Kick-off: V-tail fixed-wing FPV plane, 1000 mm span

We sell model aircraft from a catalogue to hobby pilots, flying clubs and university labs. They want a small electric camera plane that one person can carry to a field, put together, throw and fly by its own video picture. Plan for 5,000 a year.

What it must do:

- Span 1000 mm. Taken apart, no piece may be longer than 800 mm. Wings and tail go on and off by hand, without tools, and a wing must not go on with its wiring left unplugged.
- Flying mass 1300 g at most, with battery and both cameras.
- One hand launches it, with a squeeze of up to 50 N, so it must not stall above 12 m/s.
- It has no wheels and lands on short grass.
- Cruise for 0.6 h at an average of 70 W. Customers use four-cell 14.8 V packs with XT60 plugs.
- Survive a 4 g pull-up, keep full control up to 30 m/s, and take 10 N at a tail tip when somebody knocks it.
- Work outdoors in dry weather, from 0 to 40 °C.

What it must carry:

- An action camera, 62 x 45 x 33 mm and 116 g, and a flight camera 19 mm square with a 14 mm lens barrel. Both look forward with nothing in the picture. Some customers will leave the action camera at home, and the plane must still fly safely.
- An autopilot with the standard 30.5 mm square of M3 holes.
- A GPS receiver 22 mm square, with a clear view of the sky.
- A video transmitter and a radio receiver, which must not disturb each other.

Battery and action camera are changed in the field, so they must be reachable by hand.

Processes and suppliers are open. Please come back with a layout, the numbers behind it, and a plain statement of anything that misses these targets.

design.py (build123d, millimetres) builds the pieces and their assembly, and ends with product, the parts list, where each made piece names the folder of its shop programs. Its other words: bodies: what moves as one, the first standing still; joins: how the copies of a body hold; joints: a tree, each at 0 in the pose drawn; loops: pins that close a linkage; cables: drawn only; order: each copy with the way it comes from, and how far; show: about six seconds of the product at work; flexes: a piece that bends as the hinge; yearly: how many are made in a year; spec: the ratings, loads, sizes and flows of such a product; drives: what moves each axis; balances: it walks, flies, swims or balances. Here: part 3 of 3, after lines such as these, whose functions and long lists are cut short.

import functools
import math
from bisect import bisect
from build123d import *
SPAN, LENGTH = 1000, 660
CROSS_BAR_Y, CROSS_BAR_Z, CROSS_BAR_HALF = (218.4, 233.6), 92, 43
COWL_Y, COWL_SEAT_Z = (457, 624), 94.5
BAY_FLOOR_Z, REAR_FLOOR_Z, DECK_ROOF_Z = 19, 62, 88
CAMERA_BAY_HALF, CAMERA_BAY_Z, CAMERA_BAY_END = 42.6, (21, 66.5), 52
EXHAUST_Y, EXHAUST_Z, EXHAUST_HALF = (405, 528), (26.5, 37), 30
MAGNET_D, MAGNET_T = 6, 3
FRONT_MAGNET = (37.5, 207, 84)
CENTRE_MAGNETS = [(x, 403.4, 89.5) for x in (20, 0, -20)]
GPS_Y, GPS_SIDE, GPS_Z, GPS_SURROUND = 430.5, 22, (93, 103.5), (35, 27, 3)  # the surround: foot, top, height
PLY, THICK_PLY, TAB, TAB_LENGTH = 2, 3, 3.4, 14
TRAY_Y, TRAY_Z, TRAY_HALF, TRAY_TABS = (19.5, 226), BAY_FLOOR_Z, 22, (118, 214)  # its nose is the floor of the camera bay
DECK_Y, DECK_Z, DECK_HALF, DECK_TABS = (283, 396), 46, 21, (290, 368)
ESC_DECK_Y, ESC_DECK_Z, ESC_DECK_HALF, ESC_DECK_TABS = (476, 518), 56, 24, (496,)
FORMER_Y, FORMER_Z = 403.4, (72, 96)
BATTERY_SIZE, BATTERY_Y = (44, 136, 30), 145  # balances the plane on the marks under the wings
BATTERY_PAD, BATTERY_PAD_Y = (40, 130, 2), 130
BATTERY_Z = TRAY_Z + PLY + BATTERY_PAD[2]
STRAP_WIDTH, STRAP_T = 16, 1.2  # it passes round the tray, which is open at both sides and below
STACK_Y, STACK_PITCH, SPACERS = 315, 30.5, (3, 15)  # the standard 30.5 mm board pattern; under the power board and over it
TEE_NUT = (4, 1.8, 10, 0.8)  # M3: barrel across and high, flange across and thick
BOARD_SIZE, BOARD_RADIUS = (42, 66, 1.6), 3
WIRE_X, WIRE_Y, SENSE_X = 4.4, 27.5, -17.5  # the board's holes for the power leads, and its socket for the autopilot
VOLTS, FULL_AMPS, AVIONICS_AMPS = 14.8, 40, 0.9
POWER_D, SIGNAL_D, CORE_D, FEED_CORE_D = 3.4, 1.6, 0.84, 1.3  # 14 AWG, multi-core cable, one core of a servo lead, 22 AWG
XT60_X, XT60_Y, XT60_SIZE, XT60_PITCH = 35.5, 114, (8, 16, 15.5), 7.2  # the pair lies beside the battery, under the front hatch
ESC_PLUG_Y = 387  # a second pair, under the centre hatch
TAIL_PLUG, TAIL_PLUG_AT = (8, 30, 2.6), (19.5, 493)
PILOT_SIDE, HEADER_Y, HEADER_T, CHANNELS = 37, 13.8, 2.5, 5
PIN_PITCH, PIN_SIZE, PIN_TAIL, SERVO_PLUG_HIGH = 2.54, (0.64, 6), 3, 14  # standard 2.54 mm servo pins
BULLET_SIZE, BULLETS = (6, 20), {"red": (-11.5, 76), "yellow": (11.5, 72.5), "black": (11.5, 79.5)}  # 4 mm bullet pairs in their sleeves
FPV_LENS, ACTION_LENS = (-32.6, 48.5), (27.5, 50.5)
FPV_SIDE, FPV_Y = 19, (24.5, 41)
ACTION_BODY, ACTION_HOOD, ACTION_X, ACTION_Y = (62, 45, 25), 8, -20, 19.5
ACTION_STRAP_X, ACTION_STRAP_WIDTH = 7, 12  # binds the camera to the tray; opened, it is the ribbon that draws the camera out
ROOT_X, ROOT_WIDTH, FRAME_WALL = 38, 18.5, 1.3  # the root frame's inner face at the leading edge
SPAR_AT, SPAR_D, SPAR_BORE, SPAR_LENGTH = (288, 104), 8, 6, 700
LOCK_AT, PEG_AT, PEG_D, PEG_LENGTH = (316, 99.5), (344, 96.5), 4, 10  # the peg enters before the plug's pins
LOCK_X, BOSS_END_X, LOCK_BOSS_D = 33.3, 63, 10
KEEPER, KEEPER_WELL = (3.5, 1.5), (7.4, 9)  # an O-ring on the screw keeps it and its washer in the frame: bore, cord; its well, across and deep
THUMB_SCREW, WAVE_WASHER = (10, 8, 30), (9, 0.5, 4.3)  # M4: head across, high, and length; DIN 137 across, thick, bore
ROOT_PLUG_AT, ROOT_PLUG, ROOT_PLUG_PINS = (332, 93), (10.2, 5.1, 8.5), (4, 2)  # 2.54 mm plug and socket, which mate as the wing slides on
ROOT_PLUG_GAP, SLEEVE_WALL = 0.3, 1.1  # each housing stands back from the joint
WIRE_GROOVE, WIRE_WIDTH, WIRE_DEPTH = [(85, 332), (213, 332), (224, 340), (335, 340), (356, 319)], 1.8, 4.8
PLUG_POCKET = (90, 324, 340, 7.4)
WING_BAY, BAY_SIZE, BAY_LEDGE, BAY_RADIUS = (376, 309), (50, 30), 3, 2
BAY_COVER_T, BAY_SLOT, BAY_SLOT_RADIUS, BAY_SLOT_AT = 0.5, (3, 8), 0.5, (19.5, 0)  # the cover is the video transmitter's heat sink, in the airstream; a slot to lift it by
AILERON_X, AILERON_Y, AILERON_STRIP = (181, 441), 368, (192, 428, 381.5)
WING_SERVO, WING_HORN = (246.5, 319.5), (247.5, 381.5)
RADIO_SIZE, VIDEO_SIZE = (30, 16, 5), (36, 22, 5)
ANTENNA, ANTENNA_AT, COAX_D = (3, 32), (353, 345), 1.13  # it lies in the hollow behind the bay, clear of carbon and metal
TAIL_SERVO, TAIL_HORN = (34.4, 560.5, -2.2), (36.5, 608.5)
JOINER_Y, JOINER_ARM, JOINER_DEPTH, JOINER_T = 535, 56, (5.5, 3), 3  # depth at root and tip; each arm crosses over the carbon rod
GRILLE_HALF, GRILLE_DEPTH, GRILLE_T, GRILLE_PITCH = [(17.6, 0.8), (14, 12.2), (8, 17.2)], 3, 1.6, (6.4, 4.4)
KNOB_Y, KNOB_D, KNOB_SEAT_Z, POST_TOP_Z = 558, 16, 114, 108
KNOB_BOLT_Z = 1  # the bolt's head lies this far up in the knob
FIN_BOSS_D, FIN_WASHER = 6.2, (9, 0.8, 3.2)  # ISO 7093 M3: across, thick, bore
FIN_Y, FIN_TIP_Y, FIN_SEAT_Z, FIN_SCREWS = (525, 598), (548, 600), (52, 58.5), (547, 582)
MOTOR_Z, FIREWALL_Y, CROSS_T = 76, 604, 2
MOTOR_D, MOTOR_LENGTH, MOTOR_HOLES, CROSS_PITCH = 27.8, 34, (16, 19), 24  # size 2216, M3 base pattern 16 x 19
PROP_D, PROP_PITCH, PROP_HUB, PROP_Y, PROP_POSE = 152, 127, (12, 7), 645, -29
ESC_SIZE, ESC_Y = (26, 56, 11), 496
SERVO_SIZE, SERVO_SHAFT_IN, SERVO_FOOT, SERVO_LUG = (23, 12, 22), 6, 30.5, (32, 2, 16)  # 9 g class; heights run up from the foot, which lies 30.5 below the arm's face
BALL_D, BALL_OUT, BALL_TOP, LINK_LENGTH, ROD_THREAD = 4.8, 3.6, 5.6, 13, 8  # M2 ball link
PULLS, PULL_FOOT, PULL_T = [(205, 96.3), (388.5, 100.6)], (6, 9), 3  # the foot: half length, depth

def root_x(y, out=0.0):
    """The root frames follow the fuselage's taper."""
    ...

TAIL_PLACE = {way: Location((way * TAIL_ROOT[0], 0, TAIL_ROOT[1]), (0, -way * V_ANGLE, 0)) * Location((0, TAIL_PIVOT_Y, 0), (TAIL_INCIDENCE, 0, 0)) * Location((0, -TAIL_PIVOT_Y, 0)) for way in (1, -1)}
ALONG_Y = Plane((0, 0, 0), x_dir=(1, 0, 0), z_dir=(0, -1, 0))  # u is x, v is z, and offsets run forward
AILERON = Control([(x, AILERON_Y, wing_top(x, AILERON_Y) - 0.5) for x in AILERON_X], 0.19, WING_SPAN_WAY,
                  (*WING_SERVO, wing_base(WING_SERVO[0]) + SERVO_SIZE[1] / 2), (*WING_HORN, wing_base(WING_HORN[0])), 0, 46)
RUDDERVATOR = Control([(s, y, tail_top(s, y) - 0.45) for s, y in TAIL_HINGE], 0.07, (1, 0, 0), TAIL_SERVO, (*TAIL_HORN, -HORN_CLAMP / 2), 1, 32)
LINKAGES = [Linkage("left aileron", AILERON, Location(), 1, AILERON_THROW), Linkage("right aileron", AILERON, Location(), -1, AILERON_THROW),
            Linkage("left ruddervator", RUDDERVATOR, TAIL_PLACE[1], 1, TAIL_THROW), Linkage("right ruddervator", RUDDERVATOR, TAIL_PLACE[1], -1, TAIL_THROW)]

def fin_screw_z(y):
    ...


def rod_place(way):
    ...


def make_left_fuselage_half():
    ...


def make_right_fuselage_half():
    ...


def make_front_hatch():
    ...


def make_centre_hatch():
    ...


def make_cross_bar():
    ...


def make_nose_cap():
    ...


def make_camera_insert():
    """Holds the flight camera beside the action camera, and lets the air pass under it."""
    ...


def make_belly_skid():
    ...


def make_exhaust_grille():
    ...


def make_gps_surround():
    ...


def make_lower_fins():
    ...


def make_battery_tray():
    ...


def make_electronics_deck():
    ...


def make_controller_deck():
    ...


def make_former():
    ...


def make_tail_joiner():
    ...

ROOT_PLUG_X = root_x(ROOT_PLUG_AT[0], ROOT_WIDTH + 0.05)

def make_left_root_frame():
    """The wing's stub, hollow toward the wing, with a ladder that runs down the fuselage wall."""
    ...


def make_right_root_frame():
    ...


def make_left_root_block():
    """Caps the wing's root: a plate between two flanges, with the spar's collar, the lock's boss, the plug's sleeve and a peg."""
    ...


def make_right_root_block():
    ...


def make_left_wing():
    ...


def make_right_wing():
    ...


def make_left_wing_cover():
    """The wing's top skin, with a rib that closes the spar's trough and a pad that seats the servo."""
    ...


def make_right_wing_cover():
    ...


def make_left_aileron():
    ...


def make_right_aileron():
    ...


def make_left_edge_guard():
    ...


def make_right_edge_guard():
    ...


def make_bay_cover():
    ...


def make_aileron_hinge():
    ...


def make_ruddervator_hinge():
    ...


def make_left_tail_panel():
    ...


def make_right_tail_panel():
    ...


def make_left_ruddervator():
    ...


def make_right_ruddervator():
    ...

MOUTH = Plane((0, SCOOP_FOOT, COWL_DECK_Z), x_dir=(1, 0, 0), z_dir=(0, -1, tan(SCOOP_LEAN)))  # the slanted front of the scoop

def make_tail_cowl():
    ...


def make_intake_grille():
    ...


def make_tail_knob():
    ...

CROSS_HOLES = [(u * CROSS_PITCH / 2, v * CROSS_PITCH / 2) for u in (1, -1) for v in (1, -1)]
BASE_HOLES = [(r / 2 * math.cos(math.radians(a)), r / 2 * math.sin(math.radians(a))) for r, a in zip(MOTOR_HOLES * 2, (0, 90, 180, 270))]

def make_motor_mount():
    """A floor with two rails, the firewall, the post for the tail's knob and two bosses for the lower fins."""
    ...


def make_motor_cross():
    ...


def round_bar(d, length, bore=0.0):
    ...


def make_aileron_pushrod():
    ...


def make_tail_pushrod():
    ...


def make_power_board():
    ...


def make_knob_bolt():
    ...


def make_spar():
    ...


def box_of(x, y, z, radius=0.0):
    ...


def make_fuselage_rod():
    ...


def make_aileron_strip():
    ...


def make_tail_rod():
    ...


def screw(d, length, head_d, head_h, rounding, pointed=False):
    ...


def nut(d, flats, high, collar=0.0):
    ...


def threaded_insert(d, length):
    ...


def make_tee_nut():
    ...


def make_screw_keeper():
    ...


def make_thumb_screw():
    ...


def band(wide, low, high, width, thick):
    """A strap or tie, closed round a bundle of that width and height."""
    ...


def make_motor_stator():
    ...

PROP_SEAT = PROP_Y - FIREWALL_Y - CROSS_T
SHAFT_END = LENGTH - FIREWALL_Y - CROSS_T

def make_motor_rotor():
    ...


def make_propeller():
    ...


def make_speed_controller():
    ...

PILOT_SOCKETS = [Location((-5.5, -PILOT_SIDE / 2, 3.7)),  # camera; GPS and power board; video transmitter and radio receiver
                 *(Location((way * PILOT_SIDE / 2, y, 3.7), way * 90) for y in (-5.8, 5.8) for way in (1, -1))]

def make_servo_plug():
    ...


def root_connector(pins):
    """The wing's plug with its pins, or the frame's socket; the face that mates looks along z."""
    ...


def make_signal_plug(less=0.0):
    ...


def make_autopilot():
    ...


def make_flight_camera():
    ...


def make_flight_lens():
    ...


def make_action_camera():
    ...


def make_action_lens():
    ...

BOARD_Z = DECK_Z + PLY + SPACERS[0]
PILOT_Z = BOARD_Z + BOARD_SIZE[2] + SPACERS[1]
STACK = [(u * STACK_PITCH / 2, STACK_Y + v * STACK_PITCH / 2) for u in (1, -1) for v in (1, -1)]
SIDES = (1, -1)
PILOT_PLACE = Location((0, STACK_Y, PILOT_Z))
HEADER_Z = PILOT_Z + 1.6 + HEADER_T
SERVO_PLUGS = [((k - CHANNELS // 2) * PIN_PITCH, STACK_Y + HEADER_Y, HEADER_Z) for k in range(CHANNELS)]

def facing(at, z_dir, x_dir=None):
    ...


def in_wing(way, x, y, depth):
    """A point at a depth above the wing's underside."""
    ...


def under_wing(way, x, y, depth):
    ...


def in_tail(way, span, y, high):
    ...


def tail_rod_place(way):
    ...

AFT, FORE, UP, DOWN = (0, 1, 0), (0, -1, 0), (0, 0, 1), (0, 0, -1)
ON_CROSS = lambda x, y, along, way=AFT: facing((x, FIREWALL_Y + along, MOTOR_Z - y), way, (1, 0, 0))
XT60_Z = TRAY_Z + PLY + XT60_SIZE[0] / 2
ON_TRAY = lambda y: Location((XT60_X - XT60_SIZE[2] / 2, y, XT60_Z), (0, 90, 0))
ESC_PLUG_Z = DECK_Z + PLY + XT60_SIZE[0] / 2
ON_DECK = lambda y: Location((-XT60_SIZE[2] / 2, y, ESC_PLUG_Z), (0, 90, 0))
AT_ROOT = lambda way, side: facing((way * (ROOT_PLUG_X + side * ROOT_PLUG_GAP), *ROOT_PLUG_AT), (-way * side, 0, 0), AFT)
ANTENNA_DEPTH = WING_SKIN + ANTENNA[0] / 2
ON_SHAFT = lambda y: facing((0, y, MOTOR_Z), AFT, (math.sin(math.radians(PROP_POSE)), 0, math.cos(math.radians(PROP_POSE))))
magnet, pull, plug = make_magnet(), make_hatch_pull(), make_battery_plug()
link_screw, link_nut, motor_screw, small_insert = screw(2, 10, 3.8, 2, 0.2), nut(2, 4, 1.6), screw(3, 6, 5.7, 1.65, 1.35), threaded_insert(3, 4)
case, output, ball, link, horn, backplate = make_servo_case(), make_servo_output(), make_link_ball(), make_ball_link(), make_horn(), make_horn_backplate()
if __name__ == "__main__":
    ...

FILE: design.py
    assembly = Compound(children=[
        Location() * make_left_fuselage_half(),  # Left fuselage half-1
        Location() * make_right_fuselage_half(),  # Right fuselage half-1
        *[rod_place(way) * make_fuselage_rod() for way in SIDES],  # Fuselage rod
        Location((0, 0, TRAY_Z)) * make_battery_tray(),  # Battery tray-1
        Location((0, 0, DECK_Z)) * make_electronics_deck(),  # Electronics deck-1
        Location((0, 0, ESC_DECK_Z)) * make_controller_deck(),  # Controller deck-1
        ALONG_Y.offset(-FORMER_Y - THICK_PLY).location * make_former(),  # Former-1
        facing((0, EXHAUST_Y[0] - 1.1, sum(EXHAUST_Z) / 2), FORE, (1, 0, 0)) * make_exhaust_grille(),  # Exhaust grille-1
        Location() * make_motor_mount(),  # Motor mount-1
        Location() * make_left_root_frame(),  # Left root frame-1
        Location() * make_right_root_frame(),  # Right root frame-1
        Location((0, 0, CROSS_BAR_Z)) * make_cross_bar(),  # Cross bar-1
        Location() * make_belly_skid(),  # Belly skid-1
        Location() * make_lower_fins(),  # Lower fins-1
        *[facing((0, y, fin_screw_z(y)), DOWN) * round_bar(*FIN_WASHER) for y in FIN_SCREWS],  # Fin washer
        *[facing((0, y, fin_screw_z(y) - FIN_WASHER[1]), DOWN) * screw(2.9, 9.5, 5.5, 2.4, 1.1, True) for y in FIN_SCREWS],  # Fin screw
        Location() * make_nose_cap(),  # Nose cap-1
        Location() * make_camera_insert(),  # Camera insert-1
        facing((FPV_LENS[0], FPV_Y[0], FPV_LENS[1]), FORE, (1, 0, 0)) * make_flight_camera(),  # Flight camera-1
        facing((FPV_LENS[0], FPV_Y[0] - 12, FPV_LENS[1]), FORE, (1, 0, 0)) * make_flight_lens(),  # Flight camera lens-1
        facing((ACTION_LENS[0], ACTION_Y, ACTION_LENS[1]), FORE, (1, 0, 0)) * make_action_camera(),  # Action camera-1
        facing((ACTION_LENS[0], ACTION_Y - ACTION_HOOD + 0.8, ACTION_LENS[1]), FORE, (1, 0, 0)) * make_action_lens(),  # Action camera lens-1
        Location((ACTION_STRAP_X, ACTION_Y + ACTION_BODY[2] / 2, 0), 90) * band(ACTION_BODY[2], TRAY_Z, CAMERA_BAY_Z[0] + ACTION_BODY[1], ACTION_STRAP_WIDTH, STRAP_T),  # Camera strap-1
        Location((0, GPS_Y, GPS_Z[0])) * box_of(GPS_SIDE, GPS_SIDE, GPS_Z[1] - GPS_Z[0]),  # GPS receiver-1
        Location((0, GPS_Y, GPS_Z[1] - 3.2)) * make_gps_surround(),  # GPS surround-1
        Location() * make_front_hatch(),  # Front hatch-1
        Location() * make_centre_hatch(),  # Centre hatch-1
        *[Location((0, *at)) * pull for at in PULLS],  # Hatch pull
        *[Location((way * FRONT_MAGNET[0], FRONT_MAGNET[1], FRONT_MAGNET[2] - k * MAGNET_T)) * magnet for k in (1, 0) for way in SIDES],  # Magnet
        *[facing((x, y - k * MAGNET_T, z), AFT) * magnet for k in (0, 1) for x, y, z in CENTRE_MAGNETS],  # Magnet
        facing((-SPAR_LENGTH / 2, *SPAR_AT), (1, 0, 0)) * make_spar(),  # Spar-1
        Location() * make_left_wing(),  # Left wing-1
        Location() * make_right_wing(),  # Right wing-1
        Location() * make_left_wing_cover(),  # Left wing cover-1
        Location() * make_right_wing_cover(),  # Right wing cover-1
        Location() * make_left_root_block(),  # Left root block-1
        Location() * make_right_root_block(),  # Right root block-1
        *[facing((way * BOSS_END_X, *LOCK_AT), (way, 0, 0)) * threaded_insert(4, 6) for way in SIDES],  # Wing lock insert
        *[facing((way * LOCK_X, *LOCK_AT), (-way, 0, 0)) * round_bar(*WAVE_WASHER) for way in SIDES],  # Wave washer
        *[facing((way * (LOCK_X - WAVE_WASHER[1]), *LOCK_AT), (-way, 0, 0)) * make_thumb_screw() for way in SIDES],  # Wing thumb screw
        *[facing((way * root_x(LOCK_AT[0], ROOT_WIDTH - KEEPER[1]), *LOCK_AT), (way, 0, 0)) * make_screw_keeper() for way in SIDES],  # Screw keeper
        Location() * make_left_edge_guard(),  # Left edge guard-1
        Location() * make_right_edge_guard(),  # Right edge guard-1
        *[under_wing(way, *WING_BAY, 0) * make_bay_cover() for way in SIDES],  # Bay cover
        under_wing(1, *WING_BAY, BAY_COVER_T) * box_of(*VIDEO_SIZE, 0.6),  # Video transmitter-1
        under_wing(-1, *WING_BAY, BAY_COVER_T) * box_of(*RADIO_SIZE, 0.6),  # Radio receiver-1
        under_wing(1, *ANTENNA_AT, ANTENNA_DEPTH) * Rotation(0, 90, 0) * round_bar(*ANTENNA),  # Video antenna-1
        under_wing(-1, *ANTENNA_AT, ANTENNA_DEPTH) * Rotation(0, 90, 0) * round_bar(*ANTENNA),  # Radio antenna-1
        *[AT_ROOT(way, 1) * root_connector(True) for way in SIDES],  # Wing plug
        *[AT_ROOT(way, -1) * root_connector(False) for way in SIDES],  # Wing socket
        Location() * make_left_aileron(),  # Left aileron-1
        Location() * make_right_aileron(),  # Right aileron-1
        *[under_wing(way, sum(AILERON_STRIP[:2]) / 2, AILERON_STRIP[2], 0) * make_aileron_strip() for way in SIDES],  # Aileron strip
        *[k.film * make_aileron_hinge() for k in LINKAGES[:2]],  # Aileron hinge
        Location() * make_tail_cowl(),  # Tail cowl-1
        MOUTH.offset(-GRILLE_DEPTH).location * make_intake_grille(),  # Intake grille-1
        ALONG_Y.offset(-JOINER_Y).location * make_tail_joiner(),  # Tail joiner-1
        TAIL_PLACE[1] * make_left_tail_panel(),  # Left tail panel-1
        TAIL_PLACE[-1] * make_right_tail_panel(),  # Right tail panel-1
        *[tail_rod_place(way) * make_tail_rod() for way in SIDES],  # Tail rod
        TAIL_PLACE[1] * make_left_ruddervator(),  # Left ruddervator-1
        TAIL_PLACE[-1] * make_right_ruddervator(),  # Right ruddervator-1
        *[k.film * make_ruddervator_hinge() for k in LINKAGES[2:]],  # Ruddervator hinge
        Location((0, KNOB_Y, KNOB_SEAT_Z)) * make_tail_knob(),  # Tail knob-1
        Location((0, KNOB_Y, KNOB_SEAT_Z + KNOB_BOLT_Z)) * make_knob_bolt(),  # Knob bolt-1
        *[k.case * case for k in LINKAGES],  # Servo case
        *[k.arm * output for k in LINKAGES],  # Servo output
        *[k.horn * horn for k in LINKAGES],  # Horn
        *[k.backplate * backplate for k in LINKAGES],  # Horn backplate
        *[k.rod * make_aileron_pushrod() for k in LINKAGES[:2]],  # Aileron pushrod
        *[k.rod * make_tail_pushrod() for k in LINKAGES[2:]],  # Tail pushrod
        *[at * link for k in LINKAGES[:2] for at in k.links],  # Wing ball link
        *[at * link for k in LINKAGES[2:] for at in k.links],  # Tail ball link
        *[at * ball for k in LINKAGES for at in k.balls],  # Link ball
        *[at * link_screw for k in LINKAGES for at in k.screws],  # Link screw, thread lock
        *[at * link_nut for k in LINKAGES for at in k.nuts],  # Link nut
        *[ON_CROSS(*at, 0) * small_insert for at in CROSS_HOLES],  # Mount insert
        Location((0, KNOB_Y, POST_TOP_Z)) * small_insert,  # Mount insert-5
        ON_CROSS(0, 0, 0) * make_motor_cross(),  # Motor cross-1
        *[ON_CROSS(*at, 0, FORE) * motor_screw for at in BASE_HOLES],  # Motor screw, thread lock
        *[ON_CROSS(*at, CROSS_T) * motor_screw for at in CROSS_HOLES],  # Motor screw, thread lock
        ON_CROSS(0, 0, CROSS_T) * make_motor_stator(),  # Motor stator-1
        ON_CROSS(0, 0, CROSS_T) * make_motor_rotor(),  # Motor rotor-1
        ON_SHAFT(PROP_Y) * make_propeller(),  # Propeller-1
        ON_SHAFT(PROP_Y + PROP_HUB[1]) * round_bar(10, 1, 5.3),  # Propeller washer-1
        ON_SHAFT(PROP_Y + PROP_HUB[1] + 1) * nut(5, 8, 4.7, 1.5),  # Propeller nut-1
        Location((0, ESC_Y, ESC_DECK_Z + PLY)) * make_speed_controller(),  # Speed controller-1
        Location((0, ESC_Y, ESC_DECK_Z)) * band(ESC_SIZE[0], 0, PLY + ESC_SIZE[2], 3.6, 1),  # Cable tie-1
        Location((0, STACK_Y, BOARD_Z)) * make_power_board(),  # Power board-1
        PILOT_PLACE * make_autopilot(),  # Autopilot-1
        *[Location(at) * make_servo_plug() for at in SERVO_PLUGS],  # Servo plug
        *[PILOT_PLACE * at * make_signal_plug() for at in PILOT_SOCKETS],  # Signal plug
        *[facing((x, KNOB_Y - BULLET_SIZE[1] / 2, z), AFT) * round_bar(*BULLET_SIZE, POWER_D) for x, z in BULLETS.values()],  # Bullet connector
        *[Location((*at, PILOT_Z + 1.6)) * screw(3, 25, 5.7, 1.65, 1.35) for at in STACK],  # Stack screw
        *[Location((*at, DECK_Z)) * make_tee_nut() for at in STACK],  # Tee nut
        *[Location((*at, DECK_Z + PLY)) * round_bar(6, SPACERS[0], 3.2) for at in STACK],  # Short spacer
        *[Location((*at, BOARD_Z + BOARD_SIZE[2])) * round_bar(6, SPACERS[1], 3.2) for at in STACK],  # Long spacer
        Location((0, BATTERY_PAD_Y, TRAY_Z + PLY)) * box_of(*BATTERY_PAD),  # Battery pad-1
        Location((0, BATTERY_Y, BATTERY_Z)) * box_of(*BATTERY_SIZE, 2.5),  # Battery-1
        Location((0, BATTERY_Y, 0)) * band(BATTERY_SIZE[0], TRAY_Z, BATTERY_Z + BATTERY_SIZE[2], STRAP_WIDTH, STRAP_T),  # Battery strap-1
        ON_TRAY(XT60_Y) * plug,  # Battery plug-1
        ON_TRAY(XT60_Y + XT60_SIZE[1]) * plug,  # Battery socket-1
        ON_DECK(ESC_PLUG_Y) * plug,  # Controller socket-1
        ON_DECK(ESC_PLUG_Y + XT60_SIZE[1]) * plug,  # Controller plug-1
        *[Location((way * TAIL_PLUG_AT[0], TAIL_PLUG_AT[1], ESC_DECK_Z + PLY)) * box_of(*TAIL_PLUG) for way in SIDES],  # Tail plug
    ])


# ================================================================ product
WHITE_FOAM, BLACK_FOAM, BLACK = "#f0f0ee plastic", "#1d1d1e plastic", "#232325 plastic"


def made(name, material, finish, **more):
    return {name: {"folder": name.lower().replace(" ", "_"), "material": material, "finish": finish, **more}}


def handed(name, material, finish):
    return {**made("Left " + name, material, finish), **made("Right " + name, material, finish)}


def bought(name, finish, material, grams, **more):
    return {"bought": name, "finish": finish, "material": material, "grams": grams, **more}


def thread(male, d, pitch, start, end):
    return {"male": male, "d": d, "pitch": pitch, "from": list(start), "to": list(end)}


def copies(name, *numbers):
    return [f"{name}-{n}" for n in numbers or (1,)]


def put(names, way=None, travel=30, **more):
    return {"put": names if isinstance(names, list) else [names], **({"from": list(way), "travel": travel} if way else {}), **more}


def group(name, *steps_in_it):
    return {"group": name, "steps": list(steps_in_it)}


def cable(d, colour, *points):
    return {"d": d, "finish": colour + " rubber", "through": [["airframe", list(at), list(way)] for at, way in points]}


SERVO = "9 g metal gear servo 5 V 0.22 N m with potentiometer"
MOTOR = "brushless outrunner motor 2216 1300 KV 14.8 V 40 A, sensorless"
BALL_LINK, FPV_CAMERA, ACTION_CAMERA, XT60 = "M2 ball link", "FPV camera 19 mm 5 V 0.6 W", "action camera 62 x 45 x 33 with its own cell", "XT60 plug pair 60 A"
SURFACES = ["Left aileron-1", "Right aileron-1", "Left ruddervator-1", "Right ruddervator-1"]
PANELS = ["Left wing-1", "Right wing-1", "Left tail panel-1", "Right tail panel-1"]
FILMS = copies("Aileron hinge", 1, 2) + copies("Ruddervator hinge", 1, 2)
PUSHRODS = copies("Aileron pushrod", 1, 2) + copies("Tail pushrod", 1, 2)
LINKS = copies("Wing ball link", 1, 2, 3, 4) + copies("Tail ball link", 1, 2, 3, 4)
HEADER_PLUGS = copies("Servo plug", *range(1, CHANNELS + 1))
HALVES = ["Left fuselage half-1", "Right fuselage half-1"]
RADIOS = [("Video transmitter-1", "Video antenna-1"), ("Radio receiver-1", "Radio antenna-1")]
SIGNAL_PLUGS = copies("Signal plug", *range(1, len(PILOT_SOCKETS) + 1))
LINK_SCREW, MOTOR_SCREW = "Link screw, thread lock", "Motor screw, thread lock"
NUMBERED = list(enumerate(LINKAGES, 1))


def ball_set(n):
    return [f"Link ball-{n}", f"{LINK_SCREW}-{n}", f"Link nut-{n}"]


def control_steps(n):
    """Gives a panel its servo, surface, hinge and pushrod."""
    k, ends = LINKAGES[n - 1], (2 * n - 1, 2 * n)
    return [put([f"Servo case-{n}", f"Servo output-{n}"], k.down),
            group(k.name, put(SURFACES[n - 1]), *([put(f"Aileron strip-{n}", k.down, 10)] if n < 3 else []), put(f"Horn-{n}", k.down, 15), put(f"Horn backplate-{n}", -k.down, 10)),
            put("@" + k.name, k.down, 40), put(FILMS[n - 1], k.up, 10),
            group(k.name + " pushrod", put(PUSHRODS[n - 1]), *(put([LINKS[e - 1], f"Link ball-{e}"], k.along * way, 12) for e, way in zip(ends, (-1, 1)))),
            put(f"@{k.name} pushrod", k.down, 20), put(copies(LINK_SCREW, *ends), k.span, 12), put(copies("Link nut", *ends), -k.span, 4)]


def wing_steps(n, side, way):
    """The thumb screw stays in its frame, and is backed off while the wing slides on."""
    down, out, inboard, (module, antenna) = LINKAGES[n - 1].down, (way, 0, 0), (-way, 0, 0), RADIOS[n - 1]
    return [put(f"Wing socket-{n}", out, 12), put(f"Wave washer-{n}", inboard, 5), put(f"Wing thumb screw-{n}", inboard, 32), put(f"Screw keeper-{n}", out, 15),
            group(side + " wing", put(f"{side} wing-1"), put(antenna, UP, 20), put(f"{side} wing cover-1", UP, 20),
                  group(side + " root block", put(f"{side} root block-1"), put(f"Wing lock insert-{n}", out, 10), put(f"Wing plug-{n}", inboard, 15)), put(f"@{side} root block", inboard, 20),
                  put(f"{side} edge guard-1", FORE, 20), group(side + " bay", put(f"Bay cover-{n}"), put(module, -down, 10)), put(f"@{side} bay", down, 15), *control_steps(n)),
            put(f"@{side} wing", out, SPAR_LENGTH / 2 - ROOT_X)]


def panel_steps(n, side):
    k = LINKAGES[n + 1]
    return [group(side + " tail panel", put(f"{side} tail panel-1"), put(f"Tail rod-{n}", k.down, 10), *control_steps(n + 2)), put(f"@{side} tail panel", k.span, JOINER_ARM + 10)]


def on_header(pins):
    """The end of a lead in the servo plug so many pins from the header's middle."""
    return (pins * PIN_PITCH, STACK_Y + HEADER_Y, HEADER_Z + SERVO_PLUG_HIGH), DOWN


def in_socket(n):
    """The end of a lead in one of the autopilot's keyed plugs."""
    back, mouth = ((PILOT_PLACE * PILOT_SOCKETS[n] * Location((0, y, 0))).position for y in (-2, 0))
    return back, (mouth - back).normalized()


def servo_lead(*points, across=None, core=CORE_D):
    """Ground, 5 V and signal side by side: along across, or else level."""
    level = [Vector(way).cross(Vector(UP)) for _, way in points]
    sides = [Vector(across) if across else (side if side.length else level[k - 1]).normalized() for k, side in enumerate(level)]
    return [cable(core, colour, *((Vector(at) + side * (k * core), way) for (at, way), side in zip(points, sides))) for k, colour in ((-1, "brown"), (0, "red"), (1, "orange"))]


def wing_cables(way):
    """The servo's lead stands on edge in the floor of the groove, and the bay's cable lies under it."""
    inboard, lead_x, y = (-way, 0, 0), WING_SERVO[0] - SERVO_FOOT, WIRE_GROOVE[0][1]
    at = functools.partial(in_wing, way)
    root = lambda lane, x: ((way * x, y + lane, ROOT_PLUG_AT[1]), inboard)
    plug, socket = (ROOT_PLUG_X + side * (ROOT_PLUG_GAP + ROOT_PLUG[2]) for side in (1, -1))
    floor, mouth, over_cover = WIRE_DEPTH - 1.5 * CORE_D - 0.05, SIGNAL_D / 2 + 0.3, WIRE_DEPTH - SIGNAL_D / 2
    _, knee, bend, turn, end = WIRE_GROOVE
    slant = lambda a, b: (way * (b[0] - a[0]), b[1] - a[1], 0)
    along = lambda a, b, f, depth=mouth: (at(a[0] + (b[0] - a[0]) * f, a[1] + (b[1] - a[1]) * f, depth), slant(a, b))
    long, wide, _ = VIDEO_SIZE if way > 0 else RADIO_SIZE
    module_x, antenna_x = WING_BAY[0] - long / 2, ANTENNA_AT[0] + ANTENNA[1]
    return [*servo_lead((at(lead_x + 2.5, WING_SERVO[1] + SERVO_SHAFT_IN, floor), AFT), *((at(x, y, floor), inboard) for x in (lead_x - 3, 150, PLUG_POCKET[0])), root(-2, plug), across=UP),
            cable(SIGNAL_D, "black", (at(module_x, sum(end) - module_x, over_cover), slant(end, turn)), along(end, turn, 0.1, over_cover), along(end, turn, 0.45, over_cover), along(end, turn, 0.93),
                  along(turn, bend, 0.02), along(turn, bend, 0.98), along(bend, knee, 0.15), along(bend, knee, 0.85), *((at(x, y, mouth), inboard) for x in (knee[0] - 2, 150, PLUG_POCKET[0])),
                  root(2, plug + 4), root(2, plug)),
            cable(COAX_D, "grey", *((at(x, v, ANTENNA_DEPTH), heading) for x, v, heading in ((antenna_x + 4, WING_BAY[1] + wide / 2, AFT), (antenna_x + 6, ANTENNA_AT[1] - 6, AFT), (antenna_x, ANTENNA_AT[1], inboard)))),
            *servo_lead(root(-2, socket), root(-2, 28), on_header(2 * way), across=AFT),
            cable(SIGNAL_D, "black", root(2, socket), root(2, 34), ((way * 28, y + 1, 86), (0, -0.3, -1)), in_socket(3 if way > 0 else 4))]


def tail_lead(way):
    """The servo's own lead, and its extension; their plugs come up out of the bay when the tail is lifted."""
    y, k = TAIL_SERVO[1] + 4, LINKAGES[2 if way > 0 else 3]
    plug_end = lambda end: ((way * TAIL_PLUG_AT[0], TAIL_PLUG_AT[1] + end * TAIL_PLUG[1] / 2, ESC_DECK_Z + PLY + TAIL_PLUG[2] / 2), FORE)
    return [*servo_lead((in_tail(way, TAIL_SERVO[0] - SERVO_FOOT, y, -2.5), -k.span), ((way * 24, y, 96.4), (-way, 0, 0)), ((way * 18, y, 96), (-way, 0, -0.2)), ((way * 13.5, y - 12, 90), (0, -1, -0.3)), plug_end(1)),
            *servo_lead(plug_end(-1), ((way * 20, 440, 63), (0, -1, 0.3)), ((way * 14, FORMER_Y + 6, 79), FORE), ((way * 14, FORMER_Y - 3, 79), FORE), ((way * PIN_PITCH, STACK_Y + 22, HEADER_Z + 22), FORE), on_header(way))]


def power_cables(way, colour):
    top, lane, bend = BOARD_Z + BOARD_SIZE[2], way * XT60_PITCH / 2, 15
    front, long, x, middle = BATTERY_Y - BATTERY_SIZE[1] / 2, XT60_SIZE[1], XT60_X + lane, BATTERY_Z + BATTERY_SIZE[2] / 2
    return [cable(POWER_D, colour, ((-lane, front, middle), FORE), ((XT60_X / 2, front - XT60_X / 2 - lane, middle), (1, 0, 0)), ((x, front, middle - 6), (0, 1, -0.5)), ((x, XT60_Y - long, XT60_Z), AFT)),
            cable(POWER_D, colour, ((x, XT60_Y + long, XT60_Z), AFT), ((x - 2, 222, 45), (0, 1, 0.4)), ((way * WIRE_X, STACK_Y - WIRE_Y - bend, top + bend), AFT), ((way * WIRE_X, STACK_Y - WIRE_Y, top), DOWN)),
            cable(POWER_D, colour, ((way * WIRE_X, STACK_Y + WIRE_Y, top), UP), ((way * WIRE_X, STACK_Y + WIRE_Y + 3 * POWER_D, top + 3 * POWER_D), AFT), ((lane, ESC_PLUG_Y - long, ESC_PLUG_Z), AFT)),
            cable(POWER_D, colour, ((lane, ESC_PLUG_Y + long, ESC_PLUG_Z), AFT), ((way * 6, ESC_Y - ESC_SIZE[1] / 2, ESC_DECK_Z + PLY + 5.5), AFT))]


def phase_cable(lane, colour):
    x, z = BULLETS[colour]
    across, land, bend, bell = lane * (POWER_D + 0.2), FIREWALL_Y + CROSS_T + 4, 3 * POWER_D, MOTOR_Z + MOTOR_D / 2
    return cable(POWER_D, colour, ((2.5 * across, ESC_Y + ESC_SIZE[1] / 2, ESC_DECK_Z + PLY + 8), AFT), *(((x, KNOB_Y + way * BULLET_SIZE[1] / 2, z), AFT) for way in (-1, 1)),
                 ((across, land - bend, bell + bend), AFT), ((across, land, bell), DOWN))


product = {
    "name": "V-tail fixed-wing FPV plane, 1000 mm span",
    "yearly": 5000,
    "balances": True,
    "pieces": {
        # the grade moulded here weighs 150 g/l, so wings, fuselage and hatches are cored to keep the flying mass
        **handed("fuselage half", "foam", WHITE_FOAM), **handed("wing", "foam", WHITE_FOAM), **handed("wing cover", "foam", WHITE_FOAM), **handed("aileron", "foam", WHITE_FOAM),
        **handed("tail panel", "foam", BLACK_FOAM), **handed("ruddervator", "foam", BLACK_FOAM),
        **made("Front hatch", "foam", BLACK_FOAM), **made("Centre hatch", "foam", BLACK_FOAM), **made("Tail cowl", "foam", BLACK_FOAM), **made("Lower fins", "foam", BLACK_FOAM),
        **made("Camera insert", "foam", WHITE_FOAM), **made("Bay cover", "aluminium 5052-H32", "#f0f0ee paint"),
        **made("Nose cap", "ASA", "#2e2e30 plastic"), **made("Belly skid", "PA6", "#333335 plastic"), **handed("edge guard", "PA6", BLACK),
        **handed("root frame", "ASA", BLACK), **handed("root block", "ASA", BLACK), **made("Motor mount", "PA6-GF30", BLACK),
        **made("Cross bar", "ASA", BLACK), **made("Intake grille", "ASA", "#2e2e30 plastic"), **made("Exhaust grille", "ASA", BLACK), **made("GPS surround", "ASA", BLACK),
        **made("Hatch pull", "ASA", BLACK), **made("Tail knob", "ASA", BLACK), **made("Horn", "PA6", "#d9d9d6 plastic"), **made("Horn backplate", "PA6", "#d9d9d6 plastic"),
        **made("Aileron hinge", "PET", WHITE_FOAM, flexible=True), **made("Ruddervator hinge", "PET", BLACK_FOAM, flexible=True),
        **made("Battery tray", "plywood", "plywood"), **made("Electronics deck", "plywood", "plywood"), **made("Controller deck", "plywood", "plywood"),
        **made("Former", "plywood", "plywood"), **made("Tail joiner", "aluminium 6061-T6", "aluminium"), **made("Motor cross", "aluminium 6061-T6", "aluminium"),
        **{name: {**piece, "threads": [thread(True, 2, 0.4, (0, 0, z), (0, 0, z + ROD_THREAD)) for z in (0, control.rod_length - ROD_THREAD)]}
           for kind, control in (("Aileron pushrod", AILERON), ("Tail pushrod", RUDDERVATOR)) for name, piece in made(kind, "stainless steel 304", "stainless steel").items()},
        **made("Power board", "FR4", "green plastic"),
        "Spar": bought("pultruded carbon tube 8 x 6 x 700", "black plastic", "carbon fibre", 24),
        "Fuselage rod": bought("pultruded carbon square tube 3 x 3, bore 2, x 480", "black plastic", "carbon fibre", 4.3),
        "Aileron strip": bought("pultruded carbon strip 3 x 1 x 236", "black plastic", "carbon fibre", 1.1),
        "Tail rod": bought("pultruded carbon rod 2 x 143", "black plastic", "carbon fibre", 0.7),
        "Magnet": {"bought": "MAGNET 6x3"},
        "Fin screw": {"bought": "TAPPING 2.9x9.5", "finish": "blackened steel"}, "Fin washer": bought("large washer ISO 7093 3.2 x 9 x 0.8", "blackened steel", "steel", 0.35),
        LINK_SCREW: {"bought": "ISO4762 M2x10"}, "Link nut": {"bought": "ISO4032 M2"},
        MOTOR_SCREW: {"bought": "ISO7380 M3x6"}, "Mount insert": {"bought": "INSERT M3x4"},
        "Stack screw": bought("nylon button head screw M3 x 25", "black plastic", "PA6", 0.25, threads=[thread(True, 3, 0.5, (0, 0, 0), (0, 0, -25))]),
        "Tee nut": bought("tee nut M3, barrel 4, flange 10", "zinc steel", "steel", 0.55, threads=[thread(False, 3, 0.5, (0, 0, TEE_NUT[1]), (0, 0, -TEE_NUT[3]))]),
        "Knob bolt": {"bought": "ISO4017 M3x12"}, "Wing lock insert": {"bought": "INSERT M4x6"},
        "Propeller washer": {"bought": "ISO7089 M5"}, "Propeller nut": {"bought": "ISO7040 M5"},
        "Wing thumb screw": bought("knurled thumb screw M4 x 30", "aluminium", "aluminium", 2.5, threads=[thread(True, 4, 0.7, (0, 0, 0), (0, 0, -THUMB_SCREW[2]))]),
        "Wave washer": {"bought": "DIN137 M4"}, "Screw keeper": {"bought": "ORING 3.5x1.5"},
        "Short spacer": bought("nylon spacer 3.2 x 6 x 3", "black plastic", "PA6", 0.07), "Long spacer": bought("nylon spacer 3.2 x 6 x 15", "black plastic", "PA6", 0.35),
        "Servo case": bought(SERVO, "#2b2b2d plastic", "ABS", 10.5), "Servo output": bought(SERVO, "#2b2b2d plastic", "PA6", 1.5),
        **{name: bought(BALL_LINK, finish, "PA6", 0.2, threads=[thread(False, 2, 0.4, (LINK_LENGTH, 0, 0), (4.6, 0, 0))]) for name, finish in (("Wing ball link", "black plastic"), ("Tail ball link", "#d9d9d6 plastic"))},
        "Link ball": bought(BALL_LINK, "nickel", "brass", 0.4),
        "Motor stator": bought(MOTOR, "#2a2a2c paint", "aluminium", 38, threads=[thread(False, 3, 0.5, (*at, 0), (*at, 5.5)) for at in BASE_HOLES]),
        "Motor rotor": bought(MOTOR, "#2a2a2c paint", "steel", 28, threads=[thread(True, 5, 0.8, (0, 0, SHAFT_END), (0, 0, PROP_SEAT + 5))]),
        "Propeller": bought("two-blade propeller 6 x 5 in, bore 5", "#2c2c2e plastic", "PA6-GF30", 5),
        "Speed controller": bought("brushless speed controller 40 A 14.8 V with 5 V 3 A regulator", "#2f6fb5 plastic", "FR4", 32),
        "Cable tie": bought("cable tie 3.6 x 100", "black plastic", "PA6", 0.4, flexible=True),
        "Autopilot": bought("autopilot board 30.5 mm 5 V with gyros, accelerometers and barometer, and a cut-off for the video", "#15151a plastic", "FR4", 10),
        "GPS receiver": bought("GPS receiver module 22 x 22 5 V with patch antenna", "#6a6a6c plastic", "ceramic", 8),
        "Video transmitter": bought("5.8 GHz video transmitter module 5 V 2 W", "#20242a plastic", "FR4", 6),
        "Radio receiver": bought("2.4 GHz radio receiver module 5 V", "#20242a plastic", "FR4", 3),
        "Video antenna": bought("5.8 GHz sleeve dipole antenna with coax and U.FL plug", "black plastic", "copper", 0.8), "Radio antenna": bought("2.4 GHz quarter-wave antenna with coax and U.FL plug", "black plastic", "copper", 0.8),
        "Wing plug": bought("pin plug 2 x 4 pins 2.54 mm 3 A", "black plastic", "PA6", 0.7), "Wing socket": bought("pin socket 2 x 4 pins 2.54 mm 3 A", "black plastic", "PA6", 0.6),
        "Servo plug": bought("servo lead plug 3 pins 2.54 mm 3 A", "black plastic", "PA6", 0.3), "Signal plug": bought("keyed plug 6 pins 1.25 mm 1 A", "white plastic", "PA6", 0.1),
        "Bullet connector": bought("bullet connector pair 4 mm 60 A in a sleeve", "black plastic", "brass", 1.8),
        "Flight camera": bought(FPV_CAMERA, "black plastic", "ABS", 6), "Flight camera lens": bought(FPV_CAMERA, "#1c3f78 plastic", "glass", 0.5),
        "Action camera": bought(ACTION_CAMERA, "black plastic", "PC", 114), "Action camera lens": bought(ACTION_CAMERA, "#1a2a66 plastic", "glass", 2),
        "Battery": bought("LiPo battery pack 4S 14.8 V 3.3 Ah 20C with balance lead", "#2a5a9c plastic", "lithium polymer", 330),
        "Battery pad": bought("self-adhesive hook-and-loop pad 40 x 130", "black fabric", "fabric", 2.6), "Tail plug": bought("keyed servo plug pair 3 pins 2.54 mm 3 A", "black plastic", "PA6", 0.7),
        "Battery strap": bought("hook-and-loop strap 16 x 200", "black fabric", "fabric", 3, flexible=True), "Camera strap": bought("hook-and-loop strap 12 x 200", "black fabric", "fabric", 2, flexible=True),
        **{name: bought(XT60, "yellow plastic", "PA6", 3.3) for name in ("Battery plug", "Battery socket", "Controller plug", "Controller socket")},
    },
    "bodies": {
        "airframe": HALVES,
        **{k.name: [SURFACES[n - 1], f"Horn-{n}", f"Horn backplate-{n}", *ball_set(2 * n), *([f"Aileron strip-{n}"] if n < 3 else [])] for n, k in NUMBERED},
        **{k.name + " servo arm": [f"Servo output-{n}", *ball_set(2 * n - 1)] for n, k in NUMBERED},
        **{k.name + " pushrod": [PUSHRODS[n - 1], *LINKS[2 * n - 2:2 * n]] for n, k in NUMBERED},
        "propeller": ["Motor rotor-1", "Propeller-1", "Propeller washer-1", "Propeller nut-1"],
    },
    "joins": [
        [*HALVES, "glue"],
        *[[f"{name}-1", half, "glue"] for half in HALVES for name in ("Battery tray", "Electronics deck", "Controller deck", "Former", "Exhaust grille", "Motor mount", "Cross bar", "Belly skid", "Nose cap", "GPS surround", "GPS receiver")],

        *[join for n, side in ((1, "Left"), (2, "Right")) for join in (
            [f"Fuselage rod-{n}", HALVES[n - 1], "glue"], [f"{side} root frame-1", HALVES[n - 1], "glue"],
            [f"Magnet-{n}", HALVES[n - 1], "glue"], [f"Magnet-{n + 2}", "Front hatch-1", "glue"], [f"Magnet-{n}", f"Magnet-{n + 2}", "magnet"],
            [f"Wing lock insert-{n}", f"{side} root block-1", "press"],  # the knurled insert is melted in
            *([name, f"{side} wing-1", "glue"] for name in (f"{side} wing cover-1", f"{side} root block-1", f"{side} edge guard-1", f"Bay cover-{n}", RADIOS[n - 1][1])),
            [f"{side} root block-1", f"{side} wing cover-1", "glue"], [RADIOS[n - 1][0], f"Bay cover-{n}", "glue"],
            [f"Wing plug-{n}", f"{side} root block-1", "glue"], [f"Wing socket-{n}", f"{side} root frame-1", "glue"],
            [f"Aileron strip-{n}", f"{side} aileron-1", "glue"], *([name, f"{side} tail panel-1", "glue"] for name in (f"Tail rod-{n}", "Tail joiner-1", "Tail cowl-1")))],
        *[join for n in (5, 6, 7) for join in ([f"Magnet-{n}", "Former-1", "glue"], [f"Magnet-{n + 3}", "Centre hatch-1", "glue"], [f"Magnet-{n}", f"Magnet-{n + 3}", "magnet"])],
        *[join for n, _ in NUMBERED for join in (
            [f"Servo case-{n}", PANELS[n - 1], "glue"], [FILMS[n - 1], PANELS[n - 1], "glue"], [FILMS[n - 1], SURFACES[n - 1], "glue"],
            [f"Horn-{n}", SURFACES[n - 1], "glue"], [f"Horn backplate-{n}", SURFACES[n - 1], "glue"], [f"Horn backplate-{n}", f"Horn-{n}", "glue"])],
        *[[name, "Electronics deck-1", "glue"] for name in copies("Tee nut", 1, 2, 3, 4)],
        ["Hatch pull-1", "Front hatch-1", "glue"], ["Hatch pull-2", "Centre hatch-1", "glue"],
        ["Camera insert-1", HALVES[1], "glue"], ["Flight camera-1", "Camera insert-1", "glue"],
        *[[f"{name} camera lens-1", f"{name} camera-1", "glue"] for name in ("Flight", "Action")],  # the lenses come fitted in their cameras
        ["Intake grille-1", "Tail cowl-1", "glue"], ["Tail joiner-1", "Tail cowl-1", "glue"], ["Tail knob-1", "Knob bolt-1", "overmould"],
        *[[name, "Motor mount-1", "press"] for name in copies("Mount insert", 1, 2, 3, 4, 5)],  # the knurled inserts are melted in
        ["Cable tie-1", "Speed controller-1", "tie"], ["Battery strap-1", "Battery-1", "tie"], ["Camera strap-1", "Battery tray-1", "glue"], ["Camera strap-1", "Action camera-1", "tie"],
        ["Battery pad-1", "Battery tray-1", "glue"], ["Battery-1", "Battery pad-1", "rests"],  # the pad's hooks also grip loops stuck to the battery
        ["Battery socket-1", "Battery tray-1", "rests"], ["Controller socket-1", "Electronics deck-1", "rests"], *[[name, "Controller deck-1", "rests"] for name in copies("Tail plug", 1, 2)],  # they hang on their leads
        *[[name, "Autopilot-1", "press"] for name in HEADER_PLUGS + SIGNAL_PLUGS],  # sprung contacts hold these plugs, which pull off by hand
    ],
    "joints": [
        *[joint for n, k in NUMBERED for joint in (
            {"name": k.name, "type": "hinge", "on": "airframe", "moves": k.name, "at": list(k.hinge_at), "axis": list(k.hinge_axis), "range": [-k.throw, k.throw], "flexes": FILMS[n - 1]},
            {"name": k.name + " servo", "type": "hinge", "on": "airframe", "moves": k.name + " servo arm", "at": list(k.shaft), "axis": list(k.span)},
            {"name": k.name + " rod end", "type": "ball", "on": k.name + " servo arm", "moves": k.name + " pushrod", "at": list(k.centres[0]), "axis": list(k.span)})],
        {"name": "propeller", "type": "hinge", "on": "airframe", "moves": "propeller", "at": [0, PROP_Y, MOTOR_Z], "axis": list(FORE)},  # clockwise from behind
    ],
    "loops": [{"between": [k.name + " pushrod", k.name], "type": "ball", "at": list(k.centres[1]), "axis": list(k.span)} for k in LINKAGES],
    "drives": [
        *[{"joint": k.name, "by": [f"Servo case-{n}", f"Servo output-{n}"], "rated": 0.12, "peak": 0.29, "speed": 300} for n, k in NUMBERED],  # at the hinge, where the linkage gears down least
        {"joint": "propeller", "by": ["Motor stator-1", "Motor rotor-1"], "rated": 0.15, "peak": 0.29, "speed": 115000},
    ],
    # Rail 14.8 V, 40 A: from the battery through an XT60 pair, the power board's 50 A fuse and shunts and a second XT60 pair to the speed controller (14 AWG). Unplugging the battery isolates everything.
    # Rail 5 V, 3 A, for the four servos alone (0.7 A each at stall): from the speed controller's regulator through its 22 AWG lead to the header, whose middle row is not joined to the autopilot's own supply.
    # Rail 5 V, 2 A, for autopilot, GPS, radio receiver, flight camera and video transmitter (0.9 A in all): from the power board's fused step-down converter, on two pairs of cores of its six-pin lead. The autopilot can cut off the video transmitter's share.
    # Motor: three 14 AWG phase wires from the speed controller, which takes its throttle from the autopilot and cuts the motor when that signal is lost or the battery runs low.
    # Aileron servos: leads in the wings' grooves to the root plugs, and on to the header. Tail servos: leads under the cowl to the tail plugs, and on to the header.
    # Video transmitter and radio receiver (through the root plugs, each with a coax to its antenna), GPS receiver, flight camera and power board: a keyed socket each on the autopilot. The action camera runs on its own cell.
    "cables": [
        *power_cables(1, "red"), *power_cables(-1, "black"), phase_cable(-1, "red"), phase_cable(0, "yellow"), phase_cable(1, "black"),
        *wing_cables(1), *wing_cables(-1), *tail_lead(1), *tail_lead(-1),
        *servo_lead(((0, ESC_Y - ESC_SIZE[1] / 2 + 12, ESC_DECK_Z + PLY + 8.5), FORE), ((0, 440, 76), FORE), ((0, FORMER_Y, 79), FORE), ((0, STACK_Y + 22, HEADER_Z + 22), FORE), on_header(0), core=FEED_CORE_D),
        cable(SIGNAL_D, "black", ((0, GPS_Y - 8, GPS_Z[0]), DOWN), ((0, GPS_Y - 8, 87), DOWN), ((4, FORMER_Y + 8, 79), FORE), ((5, FORMER_Y - 4, 79), FORE), ((30, STACK_Y + 8, 63), FORE), in_socket(1)),
        cable(SIGNAL_D, "black", ((FPV_LENS[0], FPV_Y[1], FPV_LENS[1]), AFT), ((-34, 140, 52), AFT), ((-28, 230, 62), (0.4, 1, 0.2)), in_socket(0)),
        cable(SIGNAL_D, "white", ((SENSE_X - 2, STACK_Y, BOARD_Z + 3.2), (-1, 0, 0)), ((-28, STACK_Y - 3, (BOARD_Z + PILOT_Z) / 2 + 3.4), UP), in_socket(2)),
    ],
    "order": [
        put(HALVES[0]), put("Fuselage rod-1", (-1, 0, 0), 50), put("Magnet-1", UP, 10),
        group("tray", put("Battery tray-1"), put("Battery pad-1", UP, 10), put("Battery strap-1", in_place="threaded"), put("Camera strap-1", in_place="threaded")), put("@tray", (-1, 0, 0), 60),
        group("deck", put("Electronics deck-1"), put(copies("Tee nut", 1, 2, 3, 4), DOWN, 10)), put("@deck", (-1, 0, 0), 60),
        group("controller", put("Controller deck-1"), put("Speed controller-1", UP), put("Cable tie-1", in_place="tied")), put("@controller", (-1, 0, 0), 50),
        group("right half", put(HALVES[1]), put("Fuselage rod-2", (1, 0, 0), 50), put("Magnet-2", UP, 10)), put("@right half", (-1, 0, 0), 60),
        group("former", put("Former-1"), put(copies("Magnet", 5, 6, 7), FORE, 10)), put("@former", path=[[0, -15, 0], [0, 0, 40]]), put("Exhaust grille-1", path=[[0, 5, 0], [0, 0, -30]]),
        group("mount", put("Motor mount-1"), put(copies("Mount insert", 1, 2, 3, 4), AFT, 10), put("Mount insert-5", UP, 10)), put("@mount", UP, 60),
        put(copies("Short spacer", 1, 2, 3, 4), UP, 55), put("Power board-1", UP, 55), put(copies("Long spacer", 1, 2, 3, 4), UP, 55), put("Autopilot-1", UP, 40), put(copies("Stack screw", 1, 2, 3, 4), UP, 55),
        put(["Controller socket-1", "Controller plug-1"], path=[[0, -3, 0], [0, 0, 60]]),
        put(["Left root frame-1", "Right root frame-1"], UP, 40), put("Cross bar-1", UP), put("Belly skid-1", DOWN), put("Lower fins-1", DOWN), put(copies("Fin washer", 1, 2), DOWN, 10), put(copies("Fin screw", 1, 2), DOWN, 15),
        group("flight camera", put("Camera insert-1"), put(["Flight camera-1", "Flight camera lens-1"], AFT, 40)), put("@flight camera", FORE, 35),
        put("Nose cap-1", FORE, 50), put("GPS receiver-1", UP, 15), put("GPS surround-1", UP, 15),
        group("motor", put(["Motor stator-1", "Motor rotor-1"]), put("Motor cross-1", FORE, 10), put(copies(MOTOR_SCREW, 1, 2, 3, 4), FORE, 10)),
        put("@motor", AFT, 30), put(copies(MOTOR_SCREW, 5, 6, 7, 8), AFT, 40), put("Propeller-1", AFT, 20), put("Propeller washer-1", AFT, 15), put("Propeller nut-1", AFT, 15),
        *(put(f"Bullet connector-{n}", UP, 50) for n in (1, 2, 3)), put(copies("Tail plug", 1, 2), UP, 50), *(put(name, -in_socket(n)[1], 4) for n, name in enumerate(SIGNAL_PLUGS)),
        group("tail", put("Tail cowl-1"), put("Intake grille-1", MOUTH.z_dir, 10), put("Tail joiner-1", DOWN), *panel_steps(1, "Left"), *panel_steps(2, "Right")),
        put("@tail", turn={"at": [0, COWL_Y[0], DECK_ROOF_Z + 3], "axis": [1, 0, 0], "angle": 12}, path=[[0, 10, 2], [0, 0, 40]]),
        group("knob", put("Knob bolt-1"), put("Tail knob-1", UP, 10)), put("@knob", UP, 20),
        put("Spar-1", (1, 0, 0), SPAR_LENGTH / 2 + 70), *wing_steps(1, "Left", 1), *wing_steps(2, "Right", -1),
        *(put(name, UP, 10) for name in HEADER_PLUGS), put(["Action camera-1", "Action camera lens-1"], path=[[0, 30, 0], [-4, 0, 3], [0, 42, 0], [0, 0, 80]]),
        put("Battery-1", path=[[0, 0, 3], [0, 4, 0], [0, 0, 90]]), put(["Battery plug-1", "Battery socket-1"], path=[[-3, 0, 0], [0, 0, 35], [-12, 0, 0], [0, 0, 60]]),
        group("centre hatch", put("Centre hatch-1"), put("Hatch pull-2", UP, 10), put(copies("Magnet", 8, 9, 10), AFT, 10)),
        put("@centre hatch", turn={"at": [0, CROSS_BAR_Y[1], CROSS_BAR_Z], "axis": [1, 0, 0], "angle": 12}, path=[[0, 10, 2], [0, 0, 40]]),
        group("front hatch", put("Front hatch-1"), put("Hatch pull-1", UP, 10), put(copies("Magnet", 3, 4), DOWN, 10)),
        put("@front hatch", turn={"at": [0, 73, 90], "axis": [1, 0, 0], "angle": 14}, path=[[0, 12, 3], [0, 0, 50]]),
    ],
    "show": [
        {"move": {"left aileron": 20, "right aileron": -20, "propeller": 360}, "seconds": 1},
        {"move": {"left aileron": -20, "right aileron": 20, "propeller": 1080}, "seconds": 1.2},
        {"move": {"left aileron": 0, "right aileron": 0, "left ruddervator": 25, "right ruddervator": 25, "propeller": 1800}, "seconds": 1},
        {"move": {"left ruddervator": -25, "right ruddervator": -25, "propeller": 2520}, "seconds": 1},
        {"move": {"left ruddervator": 25, "right ruddervator": -25, "propeller": 3240}, "seconds": 1},
        {"move": {"left ruddervator": 0, "right ruddervator": 0, "propeller": 3960}, "seconds": 0.8},
    ],
    "spec": {"size": [SPAN, LENGTH, None], "grams": 1300, "volts": VOLTS, "watts": 70, "run_hours": 0.6, "use": "outdoor"},
}
